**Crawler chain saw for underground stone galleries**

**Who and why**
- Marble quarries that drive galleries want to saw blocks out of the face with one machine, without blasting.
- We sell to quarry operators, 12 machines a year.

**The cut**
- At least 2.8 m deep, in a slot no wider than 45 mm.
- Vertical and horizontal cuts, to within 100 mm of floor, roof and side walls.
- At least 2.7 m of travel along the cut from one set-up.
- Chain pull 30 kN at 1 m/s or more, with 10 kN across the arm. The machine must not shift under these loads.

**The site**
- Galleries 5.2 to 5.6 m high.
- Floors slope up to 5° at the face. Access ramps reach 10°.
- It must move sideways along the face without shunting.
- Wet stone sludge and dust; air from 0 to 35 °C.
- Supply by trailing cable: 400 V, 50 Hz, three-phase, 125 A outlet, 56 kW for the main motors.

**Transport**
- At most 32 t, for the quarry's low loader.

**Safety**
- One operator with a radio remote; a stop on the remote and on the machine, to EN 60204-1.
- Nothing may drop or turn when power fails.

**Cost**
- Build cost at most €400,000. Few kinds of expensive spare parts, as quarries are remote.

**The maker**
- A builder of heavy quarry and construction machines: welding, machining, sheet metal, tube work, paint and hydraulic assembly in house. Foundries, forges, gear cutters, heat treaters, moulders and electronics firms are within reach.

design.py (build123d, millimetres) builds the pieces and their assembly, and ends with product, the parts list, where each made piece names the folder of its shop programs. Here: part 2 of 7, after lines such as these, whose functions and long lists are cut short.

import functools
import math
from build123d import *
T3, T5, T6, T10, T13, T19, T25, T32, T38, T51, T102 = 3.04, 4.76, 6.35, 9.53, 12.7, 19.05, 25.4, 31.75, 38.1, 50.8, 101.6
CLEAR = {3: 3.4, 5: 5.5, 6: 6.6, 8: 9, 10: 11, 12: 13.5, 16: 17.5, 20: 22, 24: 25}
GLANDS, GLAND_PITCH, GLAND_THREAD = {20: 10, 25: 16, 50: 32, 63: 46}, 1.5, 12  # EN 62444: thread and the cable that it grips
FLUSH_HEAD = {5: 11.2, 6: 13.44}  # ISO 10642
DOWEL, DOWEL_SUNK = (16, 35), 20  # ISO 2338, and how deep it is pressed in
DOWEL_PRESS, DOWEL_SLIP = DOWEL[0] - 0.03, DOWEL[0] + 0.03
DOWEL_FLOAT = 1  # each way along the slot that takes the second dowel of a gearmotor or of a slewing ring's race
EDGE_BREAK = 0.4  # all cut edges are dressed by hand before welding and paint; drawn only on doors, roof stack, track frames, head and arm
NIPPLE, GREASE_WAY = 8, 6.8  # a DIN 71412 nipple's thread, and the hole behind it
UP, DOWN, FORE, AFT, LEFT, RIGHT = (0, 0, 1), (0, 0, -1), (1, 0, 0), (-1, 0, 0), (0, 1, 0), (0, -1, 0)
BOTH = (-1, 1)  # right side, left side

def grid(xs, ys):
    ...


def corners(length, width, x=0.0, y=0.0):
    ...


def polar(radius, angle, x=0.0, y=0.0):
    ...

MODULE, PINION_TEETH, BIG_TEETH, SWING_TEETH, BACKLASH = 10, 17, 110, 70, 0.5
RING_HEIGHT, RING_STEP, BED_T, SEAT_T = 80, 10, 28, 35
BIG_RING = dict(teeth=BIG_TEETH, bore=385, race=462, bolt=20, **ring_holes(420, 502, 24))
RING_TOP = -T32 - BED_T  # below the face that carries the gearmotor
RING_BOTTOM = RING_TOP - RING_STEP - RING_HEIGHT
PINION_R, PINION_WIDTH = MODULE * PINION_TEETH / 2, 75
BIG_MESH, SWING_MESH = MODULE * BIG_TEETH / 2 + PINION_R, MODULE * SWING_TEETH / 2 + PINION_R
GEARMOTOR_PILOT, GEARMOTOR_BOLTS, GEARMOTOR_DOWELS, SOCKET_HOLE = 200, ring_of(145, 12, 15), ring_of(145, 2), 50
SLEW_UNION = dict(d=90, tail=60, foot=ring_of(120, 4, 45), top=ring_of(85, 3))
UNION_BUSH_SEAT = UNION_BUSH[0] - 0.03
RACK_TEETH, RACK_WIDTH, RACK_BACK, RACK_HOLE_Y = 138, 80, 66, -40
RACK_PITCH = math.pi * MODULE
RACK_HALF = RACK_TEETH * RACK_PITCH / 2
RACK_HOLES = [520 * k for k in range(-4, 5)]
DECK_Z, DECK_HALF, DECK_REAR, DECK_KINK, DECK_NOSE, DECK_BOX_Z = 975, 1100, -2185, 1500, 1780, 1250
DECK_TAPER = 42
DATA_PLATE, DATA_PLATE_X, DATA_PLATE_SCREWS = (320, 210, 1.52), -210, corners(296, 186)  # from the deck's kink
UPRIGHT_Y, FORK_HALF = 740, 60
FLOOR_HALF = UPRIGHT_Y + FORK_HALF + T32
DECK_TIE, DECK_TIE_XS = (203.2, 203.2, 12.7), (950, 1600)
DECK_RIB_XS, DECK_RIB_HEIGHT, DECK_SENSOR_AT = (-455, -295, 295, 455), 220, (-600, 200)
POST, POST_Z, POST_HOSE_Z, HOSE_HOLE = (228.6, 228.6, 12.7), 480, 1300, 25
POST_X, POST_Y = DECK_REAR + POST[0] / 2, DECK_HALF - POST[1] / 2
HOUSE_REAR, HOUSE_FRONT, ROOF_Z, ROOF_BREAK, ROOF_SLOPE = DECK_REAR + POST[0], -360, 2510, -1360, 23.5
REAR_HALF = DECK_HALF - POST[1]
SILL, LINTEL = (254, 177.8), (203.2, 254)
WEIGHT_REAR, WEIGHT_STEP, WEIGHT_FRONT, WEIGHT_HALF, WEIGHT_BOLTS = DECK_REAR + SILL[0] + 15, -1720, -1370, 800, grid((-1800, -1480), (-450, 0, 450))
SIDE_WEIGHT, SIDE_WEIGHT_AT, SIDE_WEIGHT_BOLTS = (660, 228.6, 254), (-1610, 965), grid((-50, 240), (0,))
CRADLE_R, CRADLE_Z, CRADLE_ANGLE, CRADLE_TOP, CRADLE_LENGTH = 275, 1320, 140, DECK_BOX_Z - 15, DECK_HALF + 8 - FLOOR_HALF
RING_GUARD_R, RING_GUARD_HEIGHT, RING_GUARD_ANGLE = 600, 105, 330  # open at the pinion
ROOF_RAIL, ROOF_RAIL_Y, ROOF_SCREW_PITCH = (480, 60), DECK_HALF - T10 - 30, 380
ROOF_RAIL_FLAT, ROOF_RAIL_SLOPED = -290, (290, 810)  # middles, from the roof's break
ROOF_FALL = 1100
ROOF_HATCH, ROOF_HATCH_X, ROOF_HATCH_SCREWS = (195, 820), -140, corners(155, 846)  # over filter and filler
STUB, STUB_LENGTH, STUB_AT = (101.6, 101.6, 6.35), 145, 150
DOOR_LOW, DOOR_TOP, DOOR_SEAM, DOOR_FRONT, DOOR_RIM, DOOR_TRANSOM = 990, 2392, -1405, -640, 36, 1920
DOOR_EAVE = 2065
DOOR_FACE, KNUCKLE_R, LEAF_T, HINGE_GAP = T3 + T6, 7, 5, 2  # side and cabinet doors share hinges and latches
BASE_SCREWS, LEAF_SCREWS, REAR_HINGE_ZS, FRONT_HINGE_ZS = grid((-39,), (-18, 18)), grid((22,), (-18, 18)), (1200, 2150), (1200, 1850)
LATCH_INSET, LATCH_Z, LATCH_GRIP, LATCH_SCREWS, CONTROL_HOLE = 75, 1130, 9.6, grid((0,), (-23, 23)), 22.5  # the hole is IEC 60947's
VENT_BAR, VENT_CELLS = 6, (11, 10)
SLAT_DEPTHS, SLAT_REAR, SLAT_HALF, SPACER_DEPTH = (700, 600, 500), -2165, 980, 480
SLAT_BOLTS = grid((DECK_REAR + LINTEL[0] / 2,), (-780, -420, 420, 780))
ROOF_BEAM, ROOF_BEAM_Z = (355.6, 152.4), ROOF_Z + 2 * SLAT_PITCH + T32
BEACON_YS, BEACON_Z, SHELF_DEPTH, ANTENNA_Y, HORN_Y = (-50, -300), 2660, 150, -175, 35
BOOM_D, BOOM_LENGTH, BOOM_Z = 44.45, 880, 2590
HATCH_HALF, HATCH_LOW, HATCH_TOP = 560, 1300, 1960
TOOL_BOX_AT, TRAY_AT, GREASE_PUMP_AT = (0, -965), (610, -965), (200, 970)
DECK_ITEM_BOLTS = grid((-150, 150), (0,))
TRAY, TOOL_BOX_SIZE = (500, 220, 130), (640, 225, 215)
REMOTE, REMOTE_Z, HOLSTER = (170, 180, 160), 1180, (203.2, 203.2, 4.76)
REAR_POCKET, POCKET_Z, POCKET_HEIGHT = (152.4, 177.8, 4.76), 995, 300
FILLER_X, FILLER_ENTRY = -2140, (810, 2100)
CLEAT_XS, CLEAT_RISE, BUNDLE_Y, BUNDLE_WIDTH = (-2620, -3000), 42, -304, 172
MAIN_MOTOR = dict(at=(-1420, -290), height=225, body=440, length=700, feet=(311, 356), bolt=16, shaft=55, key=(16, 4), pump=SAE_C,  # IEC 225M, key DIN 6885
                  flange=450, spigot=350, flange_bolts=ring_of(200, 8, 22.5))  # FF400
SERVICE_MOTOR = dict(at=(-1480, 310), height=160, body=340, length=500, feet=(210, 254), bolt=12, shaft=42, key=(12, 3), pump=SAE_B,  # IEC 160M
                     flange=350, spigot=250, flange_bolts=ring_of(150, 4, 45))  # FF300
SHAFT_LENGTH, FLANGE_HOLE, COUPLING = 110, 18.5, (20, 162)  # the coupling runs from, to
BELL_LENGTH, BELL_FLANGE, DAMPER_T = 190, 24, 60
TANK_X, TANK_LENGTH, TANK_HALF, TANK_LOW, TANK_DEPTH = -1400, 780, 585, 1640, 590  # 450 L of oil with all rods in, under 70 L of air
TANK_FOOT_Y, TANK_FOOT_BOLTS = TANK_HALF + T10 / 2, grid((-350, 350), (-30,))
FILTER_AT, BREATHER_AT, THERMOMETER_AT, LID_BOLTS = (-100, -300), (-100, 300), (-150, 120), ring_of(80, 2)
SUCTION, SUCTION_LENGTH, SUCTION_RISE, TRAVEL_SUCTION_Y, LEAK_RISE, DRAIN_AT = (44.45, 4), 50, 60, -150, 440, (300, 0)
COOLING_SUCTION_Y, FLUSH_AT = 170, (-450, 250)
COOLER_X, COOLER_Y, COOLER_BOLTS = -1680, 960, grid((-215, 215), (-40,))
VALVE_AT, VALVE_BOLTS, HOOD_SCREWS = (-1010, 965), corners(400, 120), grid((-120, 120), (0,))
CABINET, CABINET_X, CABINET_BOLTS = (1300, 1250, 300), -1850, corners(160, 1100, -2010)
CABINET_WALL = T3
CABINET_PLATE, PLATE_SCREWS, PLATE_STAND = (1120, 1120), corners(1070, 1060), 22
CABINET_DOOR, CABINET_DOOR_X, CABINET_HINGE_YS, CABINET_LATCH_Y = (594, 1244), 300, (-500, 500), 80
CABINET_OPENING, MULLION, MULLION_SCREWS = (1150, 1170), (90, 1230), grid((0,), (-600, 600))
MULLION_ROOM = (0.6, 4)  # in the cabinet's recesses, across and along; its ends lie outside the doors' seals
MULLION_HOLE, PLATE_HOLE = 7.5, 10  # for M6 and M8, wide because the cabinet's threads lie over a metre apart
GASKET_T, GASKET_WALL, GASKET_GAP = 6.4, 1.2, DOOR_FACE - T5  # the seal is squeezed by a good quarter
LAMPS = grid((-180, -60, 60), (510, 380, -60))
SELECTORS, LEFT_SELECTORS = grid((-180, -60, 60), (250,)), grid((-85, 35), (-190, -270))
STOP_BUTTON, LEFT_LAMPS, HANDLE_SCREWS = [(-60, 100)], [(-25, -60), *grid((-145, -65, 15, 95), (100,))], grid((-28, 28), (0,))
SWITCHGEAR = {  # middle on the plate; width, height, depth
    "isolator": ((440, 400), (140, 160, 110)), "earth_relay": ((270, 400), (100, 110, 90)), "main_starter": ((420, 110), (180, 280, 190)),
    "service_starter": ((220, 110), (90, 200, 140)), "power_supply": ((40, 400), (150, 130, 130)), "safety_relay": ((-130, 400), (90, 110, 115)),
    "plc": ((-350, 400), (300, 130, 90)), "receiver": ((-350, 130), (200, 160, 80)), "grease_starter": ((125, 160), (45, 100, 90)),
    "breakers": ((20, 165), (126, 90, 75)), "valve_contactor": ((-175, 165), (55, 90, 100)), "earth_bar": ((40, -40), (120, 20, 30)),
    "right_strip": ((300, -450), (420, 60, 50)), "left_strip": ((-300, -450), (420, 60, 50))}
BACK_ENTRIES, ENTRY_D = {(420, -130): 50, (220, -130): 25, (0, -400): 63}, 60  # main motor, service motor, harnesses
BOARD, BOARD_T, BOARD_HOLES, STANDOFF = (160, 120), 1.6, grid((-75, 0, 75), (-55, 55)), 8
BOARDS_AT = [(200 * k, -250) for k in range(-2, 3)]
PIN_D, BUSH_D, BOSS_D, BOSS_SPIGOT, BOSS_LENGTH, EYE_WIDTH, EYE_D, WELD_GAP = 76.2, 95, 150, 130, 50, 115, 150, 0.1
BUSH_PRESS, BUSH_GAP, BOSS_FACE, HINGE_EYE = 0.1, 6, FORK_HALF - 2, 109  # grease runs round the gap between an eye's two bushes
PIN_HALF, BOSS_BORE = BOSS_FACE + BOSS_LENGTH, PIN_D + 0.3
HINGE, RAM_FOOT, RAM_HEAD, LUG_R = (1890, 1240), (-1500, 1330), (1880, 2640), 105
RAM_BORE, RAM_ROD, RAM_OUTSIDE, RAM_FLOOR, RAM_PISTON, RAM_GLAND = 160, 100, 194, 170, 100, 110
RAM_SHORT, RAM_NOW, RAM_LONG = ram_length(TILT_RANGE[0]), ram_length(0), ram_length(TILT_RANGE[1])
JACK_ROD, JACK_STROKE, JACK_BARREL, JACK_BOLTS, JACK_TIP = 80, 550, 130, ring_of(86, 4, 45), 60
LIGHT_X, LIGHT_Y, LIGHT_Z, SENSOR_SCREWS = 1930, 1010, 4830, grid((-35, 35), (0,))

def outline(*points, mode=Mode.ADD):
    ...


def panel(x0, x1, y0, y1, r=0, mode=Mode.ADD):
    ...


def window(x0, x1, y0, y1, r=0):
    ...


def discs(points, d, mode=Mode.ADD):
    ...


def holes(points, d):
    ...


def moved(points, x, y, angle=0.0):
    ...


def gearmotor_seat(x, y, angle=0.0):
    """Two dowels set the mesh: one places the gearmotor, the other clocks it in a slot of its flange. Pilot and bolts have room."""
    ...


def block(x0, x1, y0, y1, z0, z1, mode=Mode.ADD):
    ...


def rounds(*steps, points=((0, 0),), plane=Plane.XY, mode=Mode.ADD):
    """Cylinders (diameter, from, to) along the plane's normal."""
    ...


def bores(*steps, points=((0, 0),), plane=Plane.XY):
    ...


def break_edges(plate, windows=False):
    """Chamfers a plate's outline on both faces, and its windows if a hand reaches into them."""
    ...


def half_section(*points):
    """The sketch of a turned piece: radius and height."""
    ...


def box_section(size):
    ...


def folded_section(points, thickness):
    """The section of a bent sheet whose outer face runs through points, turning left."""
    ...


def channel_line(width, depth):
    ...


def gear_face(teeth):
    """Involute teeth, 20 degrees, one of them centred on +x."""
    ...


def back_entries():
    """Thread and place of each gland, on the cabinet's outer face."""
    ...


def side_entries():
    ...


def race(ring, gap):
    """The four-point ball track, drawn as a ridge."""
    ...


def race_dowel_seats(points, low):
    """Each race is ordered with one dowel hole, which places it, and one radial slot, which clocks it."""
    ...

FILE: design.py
def inner_ring(ring):
    with BuildPart() as part:
        revolve(half_section((ring["bore"], RING_TOP), (ring["bore"], RING_TOP - RING_HEIGHT), (ring["race"], RING_TOP - RING_HEIGHT), *race(ring, 0), (ring["race"], RING_TOP)))
        bores((ring["bolt"], RING_TOP - 45, RING_TOP), points=ring["inner"])
        extrude(race_dowel_seats(ring["inner_dowels"], RING_TOP - DOWEL_SUNK), DOWEL_SUNK, dir=UP, mode=Mode.SUBTRACT)
    return part.part


def geared_ring(ring):
    with BuildPart() as part:
        with BuildSketch(Plane.XY.offset(RING_BOTTOM)):
            add(gear_face(ring["teeth"]))
            holes(ring["outer"], CLEAR[ring["bolt"]])
        extrude(amount=RING_HEIGHT, dir=UP)
        revolve(half_section((0, RING_TOP), (0, RING_BOTTOM), (ring["race"] + 0.1, RING_BOTTOM), *race(ring, 0.1), (ring["race"] + 0.1, RING_TOP)), mode=Mode.SUBTRACT)
        extrude(race_dowel_seats(ring["outer_dowels"], RING_BOTTOM), DOWEL_SUNK, dir=UP, mode=Mode.SUBTRACT)
    return part.part


def make_gearmotor_case():
    """Flange, planetary stages, brake, piston motor and encoder; the flange sits on z = 0."""
    with BuildPart() as part:
        revolve(half_section((45.05, -62), (80, -62), (GEARMOTOR_PILOT / 2, -40), (GEARMOTOR_PILOT / 2, 0), (165, 0), (165, 25), (120, 25), (120, 120), (126, 120), (126, 205), (100, 230),
                             (100, 300), (105, 300), (105, 375), (70, 395), (35, 395), (35, 420), (0, 420), (0, 60.1), (55.1, 60.1), (55.1, 39.9), (45.05, 39.9)))
        block(-55, 55, 90, 122, 305, 370)
        bores((CLEAR[16], 0, 25), points=GEARMOTOR_BOLTS)
        with BuildSketch():  # the flange is ordered with one dowel hole and one radial slot
            discs(GEARMOTOR_DOWELS[1:], DOWEL_SLIP)
            with Locations(GEARMOTOR_DOWELS[0]):
                SlotCenterToCenter(2 * DOWEL_FLOAT, DOWEL_SLIP)
        extrude(amount=25, mode=Mode.SUBTRACT)
    return part.part


def make_gearmotor_pinion():
    top = RING_TOP - RING_STEP
    with BuildPart() as part:
        with BuildSketch(Plane.XY.offset(top - PINION_WIDTH)):
            add(gear_face(PINION_TEETH))
        extrude(amount=PINION_WIDTH, dir=UP)
        rounds((90, top, 40), (110, 40, 60))
    return part.part


def make_rack():
    half, flank, width = RACK_HALF, math.tan(math.radians(20)), RACK_PITCH / 4 - BACKLASH / 2
    tooth = [(-width - 1.25 * MODULE * flank, -1.25 * MODULE), (-width + MODULE * flank, MODULE), (width - MODULE * flank, MODULE), (width + 1.25 * MODULE * flank, -1.25 * MODULE)]
    teeth = [(x - half + (k + 0.5) * RACK_PITCH, y) for k in range(RACK_TEETH) for x, y in tooth]
    with BuildPart() as part:
        with BuildSketch():
            outline((-half, -RACK_BACK), (-half, -1.25 * MODULE), *teeth, (half, -1.25 * MODULE), (half, -RACK_BACK))
        extrude(amount=RACK_WIDTH)
        bores((CLEAR[16], 0, RACK_WIDTH), (26, RACK_WIDTH - 20, RACK_WIDTH), points=grid(RACK_HOLES, (RACK_HOLE_Y,)))
    return part.part


def make_lift_rack_bar():
    with BuildPart() as part:  # one under each of the rack's screws; the guide bar's screws are reached between them
        with BuildSketch():
            panel(-75, 75, -RACK_BACK, T51 - RACK_BACK)
            holes([(0, RACK_HOLE_Y)], 16)
        extrude(amount=T25)
    return part.part


# ---------------------------------------------------------------- deck
def damper_bolts(motor):
    return corners(motor["feet"][0], motor["feet"][1] + 96)


def make_deck_floor():
    with BuildPart() as part:
        with BuildSketch():
            panel(DECK_REAR, DECK_NOSE, -FLOOR_HALF, FLOOR_HALF)
            holes([(0, 0)], SLEW_UNION["d"] + 10)
            holes(SLEW_UNION["top"], UNION_BUSH_SEAT)
            holes(BIG_RING["inner"], CLEAR[20])
            holes(BIG_RING["access"], SOCKET_HOLE)
            holes(moved(SENSOR_SCREWS, *DECK_SENSOR_AT), 6)
            gearmotor_seat(BIG_MESH, 0)
            for motor in (MAIN_MOTOR, SERVICE_MOTOR):
                holes(moved(damper_bolts(motor), *motor["at"]), 12)
            holes([(TANK_X + x, way * (TANK_FOOT_Y + y)) for x, y in TANK_FOOT_BOLTS for way in BOTH], 16)
            holes(CABINET_BOLTS, 10)
            holes(WEIGHT_BOLTS, CLEAR[20])
        extrude(amount=T32)
    return part.part


def taper_y(x, inset=0.0):
    """The outer edge of the deck's nose, or a line inset from it."""
    return DECK_HALF - (x - DECK_KINK) * math.tan(math.radians(DECK_TAPER)) - inset / math.cos(math.radians(DECK_TAPER))


def make_deck_wing():
    with BuildPart() as part:
        with BuildSketch():
            outline((HOUSE_REAR, FLOOR_HALF), (DECK_NOSE, FLOOR_HALF), (DECK_NOSE, taper_y(DECK_NOSE)), (DECK_KINK, DECK_HALF), (HOUSE_REAR, DECK_HALF))
            holes(moved(VALVE_BOLTS, *VALVE_AT), 10)
            holes(moved(SIDE_WEIGHT_BOLTS, *SIDE_WEIGHT_AT), CLEAR[20])
        extrude(amount=T32)
    return part.part


def make_deck_web():
    """Runs from the tilt cylinder's foot pin to the column's hinge."""
    with BuildPart() as part:
        with BuildSketch():
            outline((CABINET_X + 20, DECK_Z), (DECK_NOSE, DECK_Z), polar(LUG_R, -50, *HINGE), polar(LUG_R, 110, *HINGE), (1600, DECK_BOX_Z + T13), (-700, DECK_BOX_Z + T13), (-1100, 1170),
                    (RAM_FOOT[0] + 190, 1170), polar(LUG_R, 0, *RAM_FOOT), polar(LUG_R, 140, *RAM_FOOT), (CABINET_X + 20, 1100))
            discs([HINGE, RAM_FOOT], 2 * LUG_R + 1)
            holes([HINGE, RAM_FOOT], BOSS_SPIGOT + 2 * WELD_GAP)
        extrude(amount=T32)
    return part.part


def deck_side_line():
    return [(HOUSE_FRONT - DECK_KINK, 0), (0, 0), polar((DECK_NOSE - DECK_KINK) / math.cos(math.radians(DECK_TAPER)), DECK_TAPER)]


def deck_side(way):
    middle = (DECK_Z + DECK_BOX_Z) / 2
    with BuildPart() as part:
        extrude(folded_section(deck_side_line(), T13), (DECK_BOX_Z - DECK_Z) / 2, both=True)
        bores((5, 0, T13), points=moved(DATA_PLATE_SCREWS, DATA_PLATE_X, 0))
        with BuildSketch():
            discs([(-DECK_KINK, way * (CRADLE_Z - middle))], 2 * (CRADLE_R + WELD_GAP))
            panel(-2 * DECK_KINK, 0, middle - CRADLE_TOP, CRADLE_TOP - middle, mode=Mode.INTERSECT)
        extrude(amount=T13, mode=Mode.SUBTRACT)
    return part.part


def make_deck_side():
    return deck_side(-1)


def make_left_deck_side():
    return deck_side(1)


def rolled_band(radius, thickness, height, angle):
    """It starts on +x and runs anticlockwise."""
    with BuildPart() as part:
        revolve(half_section((radius - thickness, 0), (radius, 0), (radius, height), (radius - thickness, height)), revolution_arc=angle)
    return part.part


def make_deck_cradle():
    return rolled_band(CRADLE_R, T13, CRADLE_LENGTH, CRADLE_ANGLE)


def make_ring_guard():
    return rolled_band(RING_GUARD_R, T13, RING_GUARD_HEIGHT, RING_GUARD_ANGLE)


def make_data_plate():
    with BuildPart() as part:
        with BuildSketch():
            RectangleRounded(*DATA_PLATE[:2], 6)
            holes(DATA_PLATE_SCREWS, CLEAR[5])
        extrude(amount=DATA_PLATE[2])
    return part.part


def make_deck_top():
    with BuildPart() as part:
        with BuildSketch():
            outline((HOUSE_FRONT, FLOOR_HALF), (DECK_NOSE, FLOOR_HALF), (DECK_NOSE, taper_y(DECK_NOSE)), (DECK_KINK, DECK_HALF), (HOUSE_FRONT, DECK_HALF))
            for x, y in (TOOL_BOX_AT, TRAY_AT, GREASE_PUMP_AT):
                holes(moved(DECK_ITEM_BOLTS, x, abs(y)), 10)
        extrude(amount=T13)
    return part.part


def make_deck_tie():
    with BuildPart() as part:
        extrude(box_section(DECK_TIE), 2 * (UPRIGHT_Y - FORK_HALF - T32))
    return part.part


def make_deck_rib():
    half = UPRIGHT_Y - FORK_HALF - T32
    with BuildPart() as part:  # leads the slewing ring's load to the webs
        with BuildSketch():
            panel(-half, half, DECK_Z, DECK_Z + DECK_RIB_HEIGHT)
            holes(grid((-half, half), (DECK_Z,)), 60)  # clear the webs' welds, and drain
        extrude(amount=T25)
    return part.part


def post(way):
    foot = POST_Z + T25
    with BuildPart() as part:
        extrude(box_section(POST), ROOF_Z - T13 - foot)
        bores((HOSE_HOLE, 0, POST[0]), points=[(0, POST_HOSE_Z - foot)], plane=Plane.YZ)
        bores((5, 0, way * POST[1]), points=[(z - foot, x - POST_X) for x, z in hinge_screws(False, BASE_SCREWS)], plane=Plane.ZX)
    return part.part


def make_right_post():
    return post(-1)


def make_left_post():
    return post(1)


def make_post_foot():
    with BuildPart() as part:
        with BuildSketch():
            RectangleRounded(POST[0] + 20, POST[1] + 20, 25)
            holes([(0, 0)], JACK_BARREL + 2)
            holes(JACK_BOLTS, 16)
        extrude(amount=T25)
    return part.part


def make_post_cap():
    with BuildPart() as part:
        with BuildSketch():
            RectangleRounded(POST[0] - 8, POST[1] - 8, 16)
        extrude(amount=T13)
    return part.part


def make_lifting_lug():
    with BuildPart() as part:
        with BuildSketch():
            panel(-92, 92, 2290, 2625)
            discs([(0, 2625)], 184)
            holes([(0, 2615)], 80)
        extrude(amount=T25)
    return part.part


def make_sill():
    with BuildPart() as part:  # solid: with lintel, slats and roof beam it balances the raised column on the tracks
        with BuildSketch():
            Rectangle(*SILL)
        extrude(amount=2 * REAR_HALF)
    return part.part


def make_counterweight():
    """Hangs under the deck's tail, and passes over the tracks as the body slews."""
    with BuildPart() as part:
        with BuildSketch() as sketch:
            panel(WEIGHT_REAR, WEIGHT_STEP, -DECK_HALF, DECK_HALF)
            panel(WEIGHT_REAR, WEIGHT_FRONT, -WEIGHT_HALF, WEIGHT_HALF)
            fillet(sketch.vertices(), 20)
        extrude(amount=T102)
        bores((20, T102 - 40, T102), points=WEIGHT_BOLTS)
    return part.part


def make_side_weight():
    length, width, height = SIDE_WEIGHT
    with BuildPart() as part:  # stands on the deck behind each rear door
        with BuildSketch():
            Rectangle(length, width)
        extrude(amount=height)
        bores((20, 0, 40), points=SIDE_WEIGHT_BOLTS)
    return part.part


def make_lintel():
    with BuildPart() as part:  # solid
        with BuildSketch():
            Rectangle(*LINTEL)
        extrude(amount=2 * REAR_HALF)
        bores((20, LINTEL[1] / 2 - 40, LINTEL[1] / 2), points=[(REAR_HALF - y, 0) for _, y in SLAT_BOLTS], plane=Plane.ZX)
    return part.part


def make_rear_filler():
    with BuildPart() as part:
        with BuildSketch():
            panel(CABINET[0] / 2 + 5, REAR_HALF, DECK_Z, ROOF_Z - LINTEL[1])
            holes([FILLER_ENTRY], ENTRY_D)  # supply or beacon cable
        extrude(amount=T5)
    return part.part


def make_remote_shelf():
    with BuildPart() as part:
        with BuildSketch():
            RectangleRounded(*HOLSTER[:2], 2 * HOLSTER[2])
            holes(corners(165, 165), 14)  # drains
        extrude(amount=T6)
    return part.part


def make_rear_pocket():
    with BuildPart() as part:
        extrude(box_section(REAR_POCKET), POCKET_HEIGHT)
    return part.part


def make_pocket_floor():
    with BuildPart() as part:
        with BuildSketch():
            RectangleRounded(*REAR_POCKET[:2], 2 * REAR_POCKET[2])
            holes([(0, 0)], 14)  # drain
        extrude(amount=T6)
    return part.part


def make_remote_rim():
    with BuildPart() as part:
        extrude(box_section(HOLSTER), 40)
    return part.part


def make_radio_remote():
    length, width, height = REMOTE
    with BuildPart() as part:
        with BuildSketch():
            RectangleRounded(length, width, 25)
        extrude(amount=height - 50)
        rounds((22, height - 50, height), points=grid((0,), (-55, 55)))
        rounds((36, height - 50, height - 25), points=[(-50, 0)])
    return part.part


def roof_under(x):
    return ROOF_Z - T6 / math.cos(math.radians(ROOF_SLOPE)) - (x - ROOF_BREAK) * math.tan(math.radians(ROOF_SLOPE))


def door_points(front, inset=0.0):
    """The outline of a side door, or a line inset from it."""
    if not front:
        return [(HOUSE_REAR + 4 + inset, DOOR_LOW + inset), (DOOR_SEAM - 2 - inset, DOOR_LOW + inset), (DOOR_SEAM - 2 - inset, DOOR_TOP - inset), (HOUSE_REAR + 4 + inset, DOOR_TOP - inset)]
    fall = (DOOR_TOP - DOOR_EAVE) / (DOOR_FRONT - DOOR_SEAM - 2)
    drop = inset * math.hypot(1, fall)
    return [(DOOR_SEAM + 2 + inset, DOOR_LOW + inset), (DOOR_FRONT - inset, DOOR_LOW + inset), (DOOR_FRONT - inset, DOOR_EAVE + inset * fall - drop), (DOOR_SEAM + 2 + inset, DOOR_TOP - inset * fall - drop)]


def hinge_points(front):
    """Where a side door's hinges lie, and the way from them to its latch."""
    return (grid((DOOR_FRONT + HINGE_GAP,), FRONT_HINGE_ZS), -1) if front else (grid((HOUSE_REAR + 4 - HINGE_GAP,), REAR_HINGE_ZS), 1)


def hinge_screws(front, screws):
    points, way = hinge_points(front)
    return [(x + way * u, z + v) for x, z in points for u, v in screws]


def frame_screws(front):
    (left, low), (right, _), *_ = door_points(front, DOOR_RIM / 2)
    return [(left, DOOR_EAVE - DOOR_RIM)] if front else grid((left, right), (low, DOOR_TRANSOM))


def latch_point(front):
    return DOOR_SEAM + (2 + LATCH_INSET) * (1 if front else -1), LATCH_Z


def latch_holes(point):
    holes([point], CONTROL_HOLE)
    holes(moved(LATCH_SCREWS, *point), CLEAR[5])


def hinge_knuckle(d, start, end, mode=Mode.ADD):
    rounds((d, start, end), points=[(DOOR_FACE + KNUCKLE_R, 0)], plane=Plane.ZX, mode=mode)


def make_hinge_base():
    """Lies on z = 0; its two horns stop the door at a right angle."""
    axis = DOOR_FACE + KNUCKLE_R
    with BuildPart() as part:
        block(-50, 0, -40, 40, 0, LEAF_T)
        for way in BOTH:
            block(-KNUCKLE_R, 0, *sorted((way * 15.1, way * 40)), 0, axis)
            block(-KNUCKLE_R, KNUCKLE_R, *sorted((way * 30.5, way * 40)), axis, axis + 24)
            hinge_knuckle(2 * KNUCKLE_R - 1, way * 15.1, way * 40)
        hinge_knuckle(6, -16, 16)
        bores((CLEAR[5], 0, LEAF_T), points=BASE_SCREWS)
    return part.part


def make_hinge_leaf():
    with BuildPart() as part:
        block(8, 34, -30, 30, DOOR_FACE, DOOR_FACE + LEAF_T)
        block(0, 8, -15, 15, DOOR_FACE, DOOR_FACE + LEAF_T)
        hinge_knuckle(2 * KNUCKLE_R - 1, -15, 15)
        hinge_knuckle(6.1, -15, 15, Mode.SUBTRACT)
        bores((CLEAR[5], DOOR_FACE, DOOR_FACE + LEAF_T), points=LEAF_SCREWS)
    return part.part


def make_latch_case():
    """Screwed behind the door, whose inner face is z = 0."""
    with BuildPart() as part:
        block(-15, 15, -32, 32, -8, 0)
        rounds((22, 0, 10), (18, 0.1 - LATCH_GRIP, -8))
        bores((10.1, -LATCH_GRIP, 10))
        bores((5, -8, 0), points=LATCH_SCREWS)
    return part.part


def make_latch_cam():
    flank = [(5, -LATCH_GRIP), (17, -LATCH_GRIP - 4), (17, -LATCH_GRIP - 6)]
    with BuildPart() as part:
        rounds((10, -LATCH_GRIP, 10.1), (18, 10.1, 13))
        block(-4, 4, -4, 4, 13, 20)  # takes the key
        with BuildSketch(Plane.YZ.offset(-10)):  # its flanks are ramps that draw the door onto its gasket
            outline(*flank, *[(-y, z) for y, z in flank[::-1]])
        extrude(amount=67)
    return part.part


def vent_edges():
    (left, _), _, (right, top), _ = door_points(False, DOOR_RIM)
    return left, right, DOOR_TRANSOM + DOOR_RIM / 2, top


def make_housing_side():
    eave = ROOF_BREAK - T6 * math.tan(math.radians(ROOF_SLOPE / 2))
    left, right, low, top = vent_edges()
    with BuildPart() as part:
        with BuildSketch():
            outline((HOUSE_REAR, DECK_Z), (HOUSE_FRONT, DECK_Z), (HOUSE_FRONT, roof_under(HOUSE_FRONT)), (eave + 5, roof_under(eave + 5)), (eave - 5, ROOF_Z - T6), (HOUSE_REAR, ROOF_Z - T6))
            outline(*door_points(True, DOOR_RIM + 4), mode=Mode.SUBTRACT)
            window(left, right, DOOR_LOW + DOOR_RIM + 4, DOOR_TRANSOM - 50, 10)
            window(left, right, low, top)
            holes(hinge_screws(True, BASE_SCREWS), 5)
            holes(frame_screws(True) + frame_screws(False), 13)  # clear the screws' tips
        extrude(amount=T10)
    return part.part


def hatch_screws():
    return grid((-HATCH_HALF - 20, 0, HATCH_HALF + 20), (HATCH_TOP + 20,)) + grid((-HATCH_HALF - 20, HATCH_HALF + 20), (HATCH_LOW + 30,))


def make_housing_front():
    with BuildPart() as part:
        with BuildSketch():
            panel(T10 - DECK_HALF, DECK_HALF - T10, DECK_Z, roof_under(HOUSE_FRONT))
            window(-HATCH_HALF, HATCH_HALF, DECK_Z - 30, HATCH_TOP, 20)
            for y in (-UPRIGHT_Y, UPRIGHT_Y):
                window(y - FORK_HALF - T32, y + FORK_HALF + T32, DECK_Z - 1, DECK_BOX_Z + T13)
                window(y - 115, y + 115, 1440, 1985, 60)  # the tilt cylinder swings here
            holes(hatch_screws(), 8)
        extrude(amount=T10)
    return part.part


def make_front_hatch():
    with BuildPart() as part:
        with BuildSketch():
            panel(-HATCH_HALF - 40, HATCH_HALF + 40, HATCH_LOW, HATCH_TOP + 40, 8)
            with Locations((0, 1750)), GridLocations(260, 45, 4, 6):
                SlotOverall(220, 18, mode=Mode.SUBTRACT)
            holes(hatch_screws(), CLEAR[8])
        extrude(amount=T3)
    return part.part


def make_roof_rail():
    with BuildPart() as part:
        with BuildSketch():
            Rectangle(*ROOF_RAIL)
            holes(grid((-ROOF_SCREW_PITCH / 2, ROOF_SCREW_PITCH / 2), (0,)), 10)
        extrude(amount=T19)
    return part.part


def roof_line():
    return [(HOUSE_REAR - ROOF_BREAK, 0), (0, 0), polar(ROOF_FALL, ROOF_SLOPE)]


def roof_rail_seats():
    """On the roof's outer face, in its own coordinates: z points into the housing."""
    slope = Rot(0, -ROOF_SLOPE, 0)
    return [seat for y in (-ROOF_RAIL_Y, ROOF_RAIL_Y) for seat in (Pos(ROOF_RAIL_FLAT, y), *[slope * Pos(x, y) for x in ROOF_RAIL_SLOPED])]


def make_roof():
    with BuildPart() as part:
        extrude(folded_section(roof_line(), T6), DECK_HALF, both=True)
        with BuildSketch(Plane.XY.shift_origin((ROOF_HATCH_X, 0, 0))):
            RectangleRounded(*ROOF_HATCH, 20)
            discs(ROOF_HATCH_SCREWS, 6)
        extrude(amount=T6, mode=Mode.SUBTRACT)
        for seat in roof_rail_seats():
            bores((CLEAR[10], 0, T6), points=grid((-ROOF_SCREW_PITCH / 2, ROOF_SCREW_PITCH / 2), (0,)), plane=Plane(seat))
    return part.part


def make_roof_hatch():
    with BuildPart() as part:
        with BuildSketch():
            RectangleRounded(ROOF_HATCH[0] + 45, ROOF_HATCH[1] + 55, 10)
            holes(ROOF_HATCH_SCREWS, CLEAR[6])
        extrude(amount=T3)
    return part.part


def make_roof_stub():
    with BuildPart() as part:
        extrude(box_section(STUB), STUB_LENGTH)
    return part.part


def make_stub_cap():
    with BuildPart() as part:
        with BuildSketch():
            RectangleRounded(STUB[0] - 4, STUB[1] - 4, 11)
        extrude(amount=T5)
    return part.part


def make_rear_door():
    with BuildPart() as part:
        with BuildSketch():
            outline(*door_points(False))
            left, right, low, top = vent_edges()
            window(left + 10, right - 10, low + 10, top - 10)
            latch_holes(latch_point(False))
            holes(frame_screws(False), 5)
        extrude(amount=T3)
    return part.part


def make_rear_door_frame():
    left, right, low, top = vent_edges()
    with BuildPart() as part:
        with BuildSketch():
            outline(*door_points(False))
            window(left, right, DOOR_LOW + DOOR_RIM, DOOR_TRANSOM - DOOR_RIM / 2)
            window(left, right, low, top)
            holes(hinge_screws(False, LEAF_SCREWS), 5)
            holes(frame_screws(False), CLEAR[5])
        extrude(amount=T6)
        break_edges(part, windows=True)
    return part.part


def make_vent_grille():
    left, right, low, top = vent_edges()
    pitch = (right - left - 24) / VENT_CELLS[0], (top - low - 24) / VENT_CELLS[1]
    with BuildPart() as opening:  # one cell, with its edges broken
        with BuildSketch():
            Rectangle(pitch[0] - VENT_BAR, pitch[1] - VENT_BAR)
        extrude(amount=T3 / 2)
        with BuildSketch():
            Rectangle(pitch[0] - VENT_BAR + 2 * EDGE_BREAK, pitch[1] - VENT_BAR + 2 * EDGE_BREAK)
        extrude(amount=EDGE_BREAK, taper=45)
        mirror(about=Plane.XY.offset(T3 / 2))
    with BuildPart() as part:
        with BuildSketch():
            panel(left + 1, right - 1, low + 1, top - 1)
        extrude(amount=T3)
        break_edges(part)
        with Locations(((left + right) / 2, (low + top) / 2)), GridLocations(*pitch, *VENT_CELLS):
            add(opening.part, mode=Mode.SUBTRACT)
    return part.part


def make_front_door():
    with BuildPart() as part:
        with BuildSketch():
            outline(*door_points(True))
            latch_holes(latch_point(True))
            holes(frame_screws(True), 5)
        extrude(amount=T3)
    return part.part


def make_front_door_frame():
    with BuildPart() as part:
        with BuildSketch():
            outline(*door_points(True))
            outline(*door_points(True, DOOR_RIM), mode=Mode.SUBTRACT)
            panel(DOOR_SEAM + 10, DOOR_FRONT - 10, DOOR_EAVE - 45, DOOR_EAVE - 30)
            holes(hinge_screws(True, LEAF_SCREWS), 5)
            holes(frame_screws(True), CLEAR[5])
        extrude(amount=T6)
        break_edges(part, windows=True)
    return part.part


def slat_sketch(depth):
    notch, half = ROOF_BREAK + ROOF_HATCH_X - ROOF_HATCH[0] / 2 - 35, ROOF_HATCH[1] / 2 + 45
    with BuildSketch() as sketch:
        panel(SLAT_REAR, SLAT_REAR + depth, -SLAT_HALF, SLAT_HALF, 30)
        window(notch, ROOF_BREAK, -half, half, 20)  # leaves the roof hatch free
        holes(SLAT_BOLTS, CLEAR[20])
    return sketch.sketch


def make_lower_slat():
    with BuildPart() as part:
        extrude(slat_sketch(SLAT_DEPTHS[0]), T25)
        break_edges(part)
    return part.part


def make_middle_slat():
    with BuildPart() as part:
        extrude(slat_sketch(SLAT_DEPTHS[1]), T25)
        break_edges(part)
    return part.part


def make_upper_slat():
    with BuildPart() as part:
        extrude(slat_sketch(SLAT_DEPTHS[2]), T32)
        break_edges(part)
    return part.part


def make_slat_spacer():
    with BuildPart() as part:
        with BuildSketch():
            panel(SLAT_REAR + 10, SLAT_REAR + SPACER_DEPTH, 10 - SLAT_HALF, SLAT_HALF - 10, 20)
            holes(SLAT_BOLTS, CLEAR[20])
        extrude(amount=T19)
    return part.part


def make_roof_beam():
    with BuildPart() as part:  # solid
        with BuildSketch():
            panel(-SLAT_HALF, SLAT_HALF, -ROOF_BEAM[0], 0, 60)
            holes([(y, SLAT_REAR - x) for x, y in SLAT_BOLTS], CLEAR[20])
        extrude(amount=ROOF_BEAM[1])
        break_edges(part)
    return part.part


def make_beacon_shelf():
    with BuildPart() as part:
        with BuildSketch():
            panel(-SHELF_DEPTH, 0, BEACON_YS[1] - 90, HORN_Y + 30)
            holes(grid((-SHELF_DEPTH / 2,), (*BEACON_YS, ANTENNA_Y, HORN_Y)), CLEAR[10])
        extrude(amount=T10)
    return part.part


def make_beacon():
    with BuildPart() as part:
        revolve(half_section((0, 0), (60, 0), (60, 45), (52, 50), (50, 170), (35, 190), (0, 195)))
        bores((10, 0, 25))
    return part.part


def make_antenna():
    with BuildPart() as part:
        revolve(half_section((0, 0), (18, 0), (18, 35), (4, 55), (3, 170), (0, 170)))
        bores((10, 0, 25))
    return part.part


def make_horn():
    with BuildPart() as part:
        rounds((36, 0, 30))
        rounds((80, -30, 40), (110, -50, -30), points=[(0, 65)], plane=Plane.YZ)
        bores((10, 0, 25))
    return part.part


def make_boom_plate():
    with BuildPart() as part:
        with BuildSketch():
            panel(-60, 60, 2400, BOOM_Z + 50, 10)
        extrude(amount=T13)
    return part.part


def make_cable_boom():
    with BuildPart() as part:
        with BuildSketch():
            Circle(BOOM_D / 2)
            holes([(0, 0)], BOOM_D - 8)
        extrude(amount=BOOM_LENGTH)
    return part.part


def make_boom_cap():
    with BuildPart() as part:
        with BuildSketch():
            Circle(BOOM_D / 2)
        extrude(amount=T6)
    return part.part


def make_cable_cleat():
    with BuildPart() as part:
        with BuildSketch():
            Circle(BOOM_D / 2 + 5)
            discs([(0, CLEAT_RISE)], GLANDS[50] + 10)
            holes([(0, 0)], BOOM_D)
            holes([(0, CLEAT_RISE)], GLANDS[50])
        extrude(amount=15, both=True)
    return part.part


def hose_clamp(width, low, high):
    """Its rubber jaws close on the hoses between low and high"""
    with BuildPart() as part:
        block(-width / 2 - 15, width / 2 + 15, -15, 15, 0, high + 10)
        block(-width / 2, width / 2, -15, 15, low, high, Mode.SUBTRACT)
    return part.part

def make_tool_tray():
    with BuildPart() as part:
        extrude(folded_section(channel_line(*TRAY[1:]), T3), TRAY[0] / 2, both=True)
        bores((CLEAR[10], 0, T3), points=moved(DECK_ITEM_BOLTS, 0, 0, 90))
    return part.part


def make_tool_box():
    with BuildPart() as part:
        with BuildSketch():
            RectangleRounded(*TOOL_BOX_SIZE[:2], 20)
        extrude(amount=TOOL_BOX_SIZE[2])
        offset(amount=-4, openings=part.faces().sort_by(Axis.Z)[-1])
        bores((CLEAR[10], 0, 4), points=DECK_ITEM_BOLTS)
    return part.part


def make_tool_box_lid():
    length, width, _ = TOOL_BOX_SIZE
    with BuildPart() as part:
        with BuildSketch():
            RectangleRounded(length, width, 20)
        extrude(amount=55)
        block(-length / 2 - 10, length / 2 + 10, -width / 2 - 8, width / 2 + 8, -10, 5)
        for x in (-180, 180):
            block(x - 25, x + 25, -width / 2 - 12, -width / 2, -55, 30)
        block(-90, 90, -15, 15, 55, 75)
        with BuildSketch():
            RectangleRounded(length + 0.4, width + 0.4, 20)
        extrude(amount=-60, mode=Mode.SUBTRACT)
    return part.part


def make_grease_pump():
    with BuildPart() as part:
        block(-175, 175, -90, 90, 0, 10)
        rounds((190, 10, 150), (236, 150, 620), (244, 620, 640), (60, 640, 665))
        rounds((110, 60, 290), points=[(0, 110)], plane=Plane.XZ)
        bores((CLEAR[10], 0, 10), points=DECK_ITEM_BOLTS)
    return part.part


# ---------------------------------------------------------------- power pack
def electric_motor(motor):
    """A ribbed IEC B35 motor along x, on its feet at z = 0."""
    half, body, axis = motor["length"] / 2, motor["body"], Plane.YZ.shift_origin((0, 0, motor["height"]))
    with BuildPart() as part:
        with BuildSketch(axis):
            Circle(body / 2 - 75)
            with PolarLocations(body / 2 - 75, 20):
                Rectangle(36, 8)
        extrude(amount=half - 25, both=True)
        rounds((body - 90, -half, 100 - half), (motor["flange"], half - 25, half), (motor["spigot"], half, half + 5), plane=axis)
        block(-90, 90, -70, 70, motor["height"], motor["height"] + body / 2 + 30)
        for x in (-motor["feet"][0] / 2, motor["feet"][0] / 2):
            block(x - 30, x + 30, -motor["feet"][1] / 2 - 30, motor["feet"][1] / 2 + 30, 0, 20)
            block(x - 30, x + 30, -55, 55, 20, motor["height"])
        bores((CLEAR[motor["bolt"]], 0, 20), points=corners(*motor["feet"]))
        bores((FLANGE_HOLE, half - 25, half), points=motor["flange_bolts"], plane=axis)
        bores((motor["shaft"] + 0.1, half - 60, half + 5), (motor["shaft"] + 20.1, half - 80.1, half - 59.9), plane=axis)
    return part.part


def shaft_key(end, low, high, play=0.0, mode=Mode.ADD):
    width, height = end["key"]
    block(0, end["shaft"] / 2 + height + 10 * play, -width / 2 - play, width / 2 + play, low, high, mode)


def motor_shaft(motor):
    """With its key; the flange's face is z = 0."""
    with BuildPart() as part:
        rounds((motor["shaft"] + 20, -80, -60), (motor["shaft"], -60, SHAFT_LENGTH))
        shaft_key(motor, COUPLING[0] + 5, SHAFT_LENGTH - 5)
    return part.part


def coupling(motor):
    start, stop = COUPLING
    with BuildPart() as part:
        rounds((90, start, stop), (120, SHAFT_LENGTH - 25, SHAFT_LENGTH + 25))
        for end, low, high in ((motor, start, SHAFT_LENGTH), (motor["pump"], SHAFT_LENGTH, stop)):
            bores((end["shaft"] + 0.03, low, high))
            shaft_key(end, low, high, 0.02, Mode.SUBTRACT)
    return part.part


def pump_shaft(flange):
    shoulder = COUPLING[1] - BELL_LENGTH
    with BuildPart() as part:
        rounds((flange["shaft"], shoulder - 46, shoulder), (45, shoulder, 30), (60, 30, 50))
        shaft_key(flange, shoulder - 42, shoulder - 4)
    return part.part


def bell_housing(motor):
    r, mouth, pilot = motor["flange"] / 2, motor["spigot"] / 2 + 0.03, motor["pump"]["pilot"] / 2 + 0.03
    with BuildPart() as part:
        revolve(half_section((mouth, 0), (r, 0), (r, BELL_FLANGE), (mouth + 8, BELL_FLANGE), (112, BELL_LENGTH), (pilot, BELL_LENGTH), (pilot, BELL_LENGTH - 25), (104, BELL_LENGTH - 25), (mouth, 15)))
        bores((16, 0, BELL_FLANGE), points=motor["flange_bolts"])
        bores((motor["pump"]["bolt"], BELL_LENGTH - 25, BELL_LENGTH), points=motor["pump"]["bolts"])
    return part.part


def pump(flange, length, size, tandem):
    """An axial piston pump; tandem is the length, width and top of the second pump on its through drive."""
    half = flange["pilot"] / 2 + 1.5
    with BuildPart() as part:
        with BuildSketch():
            SlotOverall(2 * flange["bolts"][0][0] + 40, 2 * half)
        extrude(amount=20)
        rounds((flange["pilot"], -10, 0), (2 * half, 20, 70))
        block(-half, half, -size / 2, size / 2, 70, length)
        block(-45, 45, size / 2, size / 2 + 50, 100, length - 60)
        block(-tandem[1] / 2, tandem[1] / 2, -60, tandem[2], length, length + tandem[0])
        bores((CLEAR[flange["bolt"]], 0, 20), points=flange["bolts"])
        bores((45.1, -10, 30), (60.1, 29.9, 50.1))
    return part.part


def damper_holes(motor):
    return grid((0,), (-motor["feet"][1] / 2, motor["feet"][1] / 2))


def damping_rail(motor):
    """Rubber, bonded between a base plate and a tapped top bar."""
    half = motor["feet"][1] / 2
    with BuildPart() as part:
        block(-30, 30, -half - 65, half + 65, 0, 8)
        block(-25, 25, -half - 25, half + 25, 8, DAMPER_T - 25)
        block(-30, 30, -half - 30, half + 30, DAMPER_T - 25, DAMPER_T)
        bores((CLEAR[12], 0, 8), points=[(0, y) for x, y in damper_bolts(motor) if x > 0])
        bores((motor["bolt"], DAMPER_T - 25, DAMPER_T), points=damper_holes(motor))
    return part.part


def suction_points():
    """A stub for each of the four pumps, one high up for the leak oil, and one for the oil flushed out of the chain's circuit."""
    return [(y, SUCTION_RISE) for y in (MAIN_MOTOR["at"][1], SERVICE_MOTOR["at"][1], TRAVEL_SUCTION_Y, COOLING_SUCTION_Y)] + [(0, LEAK_RISE), FLUSH_AT]


def make_tank_shell():
    with BuildPart() as part:
        extrude(folded_section(channel_line(TANK_LENGTH, TANK_DEPTH), T5), TANK_HALF, both=True)
        bores((SUCTION[0] - 2 * SUCTION[1], 0, TANK_LENGTH), points=suction_points(), plane=Plane.YZ)
        bores((CLEAR[16], 0, T5), points=[DRAIN_AT])
    return part.part


def make_suction_stub():
    with BuildPart() as part:
        with BuildSketch():
            Circle(SUCTION[0] / 2)
            holes([(0, 0)], SUCTION[0] - 2 * SUCTION[1])
        extrude(amount=SUCTION_LENGTH)
    return part.part


def make_drain_boss():
    with BuildPart() as part:  # its plug has a bonded seal under the head, which is left out
        with BuildSketch():
            Circle(28)
            holes([(0, 0)], 16)
        extrude(amount=T19)
    return part.part


def make_tank_end():
    half = TANK_LENGTH / 2 + 10
    with BuildPart() as part:
        with BuildSketch():
            panel(-half, half, DECK_Z + T19, TANK_LOW + TANK_DEPTH)
            window(100 - half, half - 100, DECK_Z + 100, TANK_LOW - 80, 60)
        extrude(amount=T10)
    return part.part


def make_tank_foot():
    with BuildPart() as part:
        with BuildSketch():
            panel(-TANK_LENGTH / 2 - 20, TANK_LENGTH / 2 + 20, TANK_FOOT_Y - 55, TANK_FOOT_Y + 16)
            holes(moved(TANK_FOOT_BOLTS, 0, TANK_FOOT_Y), CLEAR[16])
        extrude(amount=T19)
    return part.part


def make_tank_lid():
    with BuildPart() as part:
        with BuildSketch():
            RectangleRounded(TANK_LENGTH + 40, 2 * TANK_HALF + 40, 10)
            holes([FILTER_AT, BREATHER_AT], 122)
            holes([THERMOMETER_AT], 16)
            holes(moved(LID_BOLTS, *FILTER_AT) + moved(LID_BOLTS, *BREATHER_AT), 10)
        extrude(amount=T13)
    return part.part


def lid_fitting(below, above):
    with BuildPart() as part:
        rounds((120, -below, 0), (190, 0, 10), (125, 10, above))
        bores((CLEAR[10], 0, 10), points=LID_BOLTS)
    return part.part


def make_oil_thermometer():
    with BuildPart() as part:
        with BuildSketch():
            RegularPolygon(13.5, 6, major_radius=False)
        extrude(amount=12)
        rounds((8, -350, -T13), (16, -T13, 0), (22, 12, 60))
    return part.part


def make_cooler_shelf():
    with BuildPart() as part:
        with BuildSketch():
            panel(COOLER_X - 245, COOLER_X + 245, COOLER_Y - 90, DECK_HALF - T10)
            holes(moved(COOLER_BOLTS, COOLER_X, COOLER_Y), 10)
        extrude(amount=T19)
    return part.part


def make_oil_cooler():
    with BuildPart() as part:
        block(-235, 235, -60, 60, 0, 6)
        block(-225, 225, 0, 60, 6, 440)
        rounds((370, 0, 40), (130, 40, 85), points=[(0, 230)], plane=Plane.XZ)
        bores((CLEAR[10], 0, 6), points=COOLER_BOLTS)
    return part.part


def make_valve_bank():
    with BuildPart() as part:
        block(-220, 220, -80, 80, 0, 10)
        block(-170, 170, -50, 50, 10, 150)
        rounds((38, -105, 105), points=grid((-140, -84, -28, 28, 84, 140), (95,)), plane=Plane.XZ)
        bores((CLEAR[10], 0, 10), points=VALVE_BOLTS)
        bores((10, 120, 150), points=HOOD_SCREWS)
    return part.part


# ---------------------------------------------------------------- control cabinet
def cabinet_hinge_screws(way, screws):
    """From the middle of the door; way is the side that it hangs on."""
    return [(way * (CABINET_DOOR[0] / 2 + HINGE_GAP - u), y + v) for y in CABINET_HINGE_YS for u, v in screws]


def cabinet_base_screws():
    return [p for way in BOTH for p in moved(cabinet_hinge_screws(way, BASE_SCREWS), way * CABINET_DOOR_X, 0)]


def cabinet_latch_point(way):
    return way * (LATCH_INSET - CABINET_DOOR[0] / 2), CABINET_LATCH_Y


def cabinet_floor_bolts():
    return [(-y, CABINET_X - x) for x, y in CABINET_BOLTS]


def make_cabinet():
    """Its back lies on z = 0."""
    w, h, depth = CABINET[0] / 2, CABINET[1] / 2, CABINET[2]
    with BuildPart() as part:
        block(-w, w, -h, h, 0, depth)
        block(CABINET_WALL - w, w - CABINET_WALL, CABINET_WALL - h, h - CABINET_WALL, CABINET_WALL, depth - 12, Mode.SUBTRACT)
        with BuildSketch(Plane.XY.offset(depth)):
            Rectangle(*CABINET_OPENING)
        extrude(amount=-12, mode=Mode.SUBTRACT)
        rounds((24, depth - 22, depth - 12), points=MULLION_SCREWS)
        with BuildSketch(Plane.XY.offset(depth)):
            Rectangle(MULLION[0] + MULLION_ROOM[0], MULLION[1] + MULLION_ROOM[1])
        extrude(amount=-T5, mode=Mode.SUBTRACT)
        bores((6, depth - 19, depth), points=MULLION_SCREWS)
        rounds((24, CABINET_WALL, PLATE_STAND), points=PLATE_SCREWS)
        bores((8, 3, PLATE_STAND), points=PLATE_SCREWS)
        bores((5, depth - 9, depth), points=cabinet_base_screws())
        bores((CLEAR[10], h - CABINET_WALL, h), points=cabinet_floor_bolts(), plane=Plane.XZ)
        for thread, place in back_entries() + side_entries():
            rounds((thread + 10, -GLAND_THREAD, 0), plane=Plane(place))
            bores((thread, -GLAND_THREAD, 0), plane=Plane(place))
    return part.part


def make_mullion():
    with BuildPart() as part:  # both doors seal and latch on it; it comes out to let the panel through
        with BuildSketch():
            Rectangle(*MULLION)
        extrude(amount=T5)
        with Locations(*[(x, y, T5) for x, y in MULLION_SCREWS]):
            CounterSinkHole(MULLION_HOLE / 2, FLUSH_HEAD[6] / 2, counter_sink_angle=90)
    return part.part


def gasket_sketch(inset):
    with BuildSketch(Plane.XY.offset(inset)) as sketch:
        RectangleRounded(CABINET_DOOR[0] - 8 - 2 * inset, CABINET_DOOR[1] - 18 - 2 * inset, 12 - inset)
        RectangleRounded(CABINET_DOOR[0] - 24 + 2 * inset, CABINET_DOOR[1] - 34 + 2 * inset, 4 + inset, mode=Mode.SUBTRACT)
    return sketch.sketch


def make_door_gasket():
    with BuildPart() as part:  # hollow, so that a hand shuts the door
        extrude(gasket_sketch(0), GASKET_T)
        extrude(gasket_sketch(GASKET_WALL), GASKET_T - 2 * GASKET_WALL, mode=Mode.SUBTRACT)
    return part.part


@functools.cache
def gland(thread):
    with BuildPart() as part:
        with BuildSketch():
            RegularPolygon(0.6 * thread, 6, major_radius=False)
        extrude(amount=10)
        rounds((thread, -GLAND_THREAD, 0), (1.1 * thread, 10, 15 + thread / 2))
        bores((GLANDS[thread], -GLAND_THREAD, 15 + thread / 2))
    return part.part


def switchgear_screws(name):
    return grid((0,), (-SWITCHGEAR[name][1][1] / 2 - 12, SWITCHGEAR[name][1][1] / 2 + 12))


def make_mounting_plate():
    with BuildPart() as part:
        with BuildSketch():
            RectangleRounded(*CABINET_PLATE, 10)
            holes(PLATE_SCREWS, PLATE_HOLE)
            holes(list(BACK_ENTRIES), ENTRY_D)
            holes([p for name, (middle, _) in SWITCHGEAR.items() for p in moved(switchgear_screws(name), *middle)], 5)
            holes([p for middle in BOARDS_AT for p in moved(BOARD_HOLES, *middle)], 3)
        extrude(amount=T5)
    return part.part


def switchgear(name):
    w, h, depth = SWITCHGEAR[name][1]
    with BuildPart() as part:
        block(-20, 20, -h / 2 - 20, h / 2 + 20, 0, 5)
        block(-w / 2, w / 2, -h / 2, h / 2, 0, depth * 0.6)
        block(-w / 2, w / 2, -h / 3, h / 3, depth * 0.6, depth)
        bores((CLEAR[5], 0, 5), points=switchgear_screws(name))
    return part.part


def make_isolator():
    with BuildPart() as part:  # its shaft ends in the handle on the door
        add(switchgear("isolator"))
        block(-4, 4, -4, 4, 0, CABINET[2] + GASKET_GAP - 1.5 - PLATE_STAND - T5)
    return part.part


def handle_point():
    x, y = SWITCHGEAR["isolator"][0]
    return x - CABINET_DOOR_X, y


def make_isolator_handle():
    with BuildPart() as part:  # it takes a padlock when off, and holds the door shut when on
        with BuildSketch():
            RectangleRounded(76, 76, 8)
        extrude(amount=5)
        rounds((22, -15, 0), (42, 5, 22))
        block(-9, 9, -25, 75, 22, 45)
        block(-5.5, 5.5, -4.3, 4.3, -15, -2, Mode.SUBTRACT)
        bores((9, -9, 9), points=[(55, 33)], plane=Plane.YZ)
        bores((CLEAR[5], 0, 5), points=HANDLE_SCREWS)
    return part.part


def make_driver_board():
    with BuildPart() as part:  # eight valve coils
        with BuildSketch():
            Rectangle(*BOARD)
            holes(BOARD_HOLES, 3.2)
        extrude(amount=BOARD_T)
    return part.part


def make_grommet():
    with BuildPart() as part:
        rounds((ENTRY_D + 4, -3, 0), (ENTRY_D, 0, T5), (ENTRY_D + 8, T5, T5 + 3))
        bores((ENTRY_D - 12, -3, T5 + 3))
    return part.part


def make_board_spacer():
    with BuildPart() as part:
        rounds((6, 0, STANDOFF))
        bores((3.2, 0, STANDOFF))
    return part.part


def cabinet_door(way, controls, screws=()):
    with BuildPart() as part:
        with BuildSketch():
            RectangleRounded(*CABINET_DOOR, 6)
            holes([*cabinet_hinge_screws(way, LEAF_SCREWS), *screws], 5)
            latch_holes(cabinet_latch_point(way))
            holes(controls, CONTROL_HOLE)
        extrude(amount=T5)
    return part.part


def make_right_cabinet_door():
    return cabinet_door(1, [*LAMPS, *SELECTORS, *STOP_BUTTON, handle_point()], moved(HANDLE_SCREWS, *handle_point()))


def make_left_cabinet_door():
    return cabinet_door(-1, LEFT_LAMPS + LEFT_SELECTORS)


def door_control(*head):
    with BuildPart() as part:
        rounds((22, -18, 0), (19, -50, -18), (30, 0, 5), *head)
    return part.part


def make_control_nut():
    with BuildPart() as part:
        with BuildSketch():
            RegularPolygon(14, 6, major_radius=False)
            holes([(0, 0)], 22)
        extrude(amount=6)
    return part.part


# ---------------------------------------------------------------- pin joints, cylinders and jacks
def make_fork_boss():
    bore, shoulder = BOSS_BORE / 2, FORK_HALF + T32 - BOSS_FACE
    with BuildPart() as part:  # the bosses of one axis are bored in line after welding
        revolve(half_section((bore + 1, 0), (BOSS_SPIGOT / 2 - 1, 0), (BOSS_SPIGOT / 2, 1), (BOSS_SPIGOT / 2, shoulder), (BOSS_D / 2, shoulder), (BOSS_D / 2, BOSS_LENGTH - 1),
                             (BOSS_D / 2 - 1, BOSS_LENGTH), (bore + 1, BOSS_LENGTH), (bore, BOSS_LENGTH - 1), (bore, 1)))
    return part.part


def sleeve_section(bore, outside, length):
    a, b = bore / 2, outside / 2
    return half_section((a + 1, 0), (b - 1, 0), (b, 1), (b, length - 1), (b - 1, length), (a + 1, length), (a, length - 1), (a, 1))


def greased_boss(bore, outside, length):
    with BuildPart() as part:
        revolve(sleeve_section(bore, outside, length))
        bores((GREASE_WAY, 0, outside), points=[(0, length / 2)], plane=Plane.YZ)
    return part.part


def make_eye_boss():
    return greased_boss(BUSH_D, EYE_D, HINGE_EYE)


def bush_length(eye):
    return (eye - BUSH_GAP - 1) / 2


def make_bush():
    with BuildPart() as part:  # its bore closes by about the press
        revolve(sleeve_section(PIN_D + 0.3, BUSH_D + BUSH_PRESS, bush_length(HINGE_EYE)))
    return part.part


def make_hinge_shim():
    with BuildPart() as part:  # picked on fitting, to take up what the deck's forks and the column's eyes differ by
        with BuildSketch():
            Circle(BOSS_SPIGOT / 2)
            holes([(0, 0)], PIN_D + 0.6)
        extrude(amount=T3)
    return part.part


def make_pin():
    r, length = PIN_D / 2, 2 * PIN_HALF
    with BuildPart() as part:
        revolve(half_section((0, 0), (r - 2, 0), (r, 4), (r, length - 0.8), (r + 0.8, length), (54, length), (54, length + 11), (53, length + 12), (0, length + 12)))
        bores((16, 0, 32))
    return part.part


def make_pin_washer():
    with BuildPart() as part:
        with BuildSketch():
            Circle(54)
            holes([(0, 0)], CLEAR[16])
        extrude(amount=T13)
    return part.part


def make_tilt_barrel():
    top = RAM_FLOOR + RAM_PISTON + RAM_LONG - RAM_SHORT
    with BuildPart() as part:
        rounds((RAM_OUTSIDE, 135, top + RAM_GLAND - 60), (RAM_OUTSIDE + 10, top + RAM_GLAND - 60, top + RAM_GLAND))
        rounds((170, -HINGE_EYE / 2, HINGE_EYE / 2), plane=Plane.YZ)
        block(-50, 50, -65, 65, 0, 135)
        block(-45, 45, -130, -90, 190, 330)  # load-holding valve
        bores((RAM_BORE + 0.1, RAM_FLOOR, top), (RAM_ROD + 0.1, top, top + RAM_GLAND))
        bores((PIN_D + 0.1, -EYE_WIDTH, EYE_WIDTH), plane=Plane.YZ)
    return part.part


def make_tilt_rod():
    end = RAM_FLOOR - RAM_SHORT
    with BuildPart() as part:
        rounds((RAM_BORE, end, end + RAM_PISTON), (RAM_ROD, end + RAM_PISTON, -60), (RAM_ROD + 30, -LUG_R - 90, -LUG_R - 25))
        rounds((170, -HINGE_EYE / 2, HINGE_EYE / 2), plane=Plane.YZ)
        bores((PIN_D + 0.1, -EYE_WIDTH, EYE_WIDTH), plane=Plane.YZ)
    return part.part


def make_jack_barrel():
    with BuildPart() as part:
        rounds((JACK_BARREL, -JACK_STROKE - 140, 0), (205, 0, 25))
        bores((100.1, -JACK_STROKE - 120, -40), (JACK_ROD + 0.1, -40, 25))
        bores((CLEAR[16], 0, 25), points=JACK_BOLTS)
    return part.part
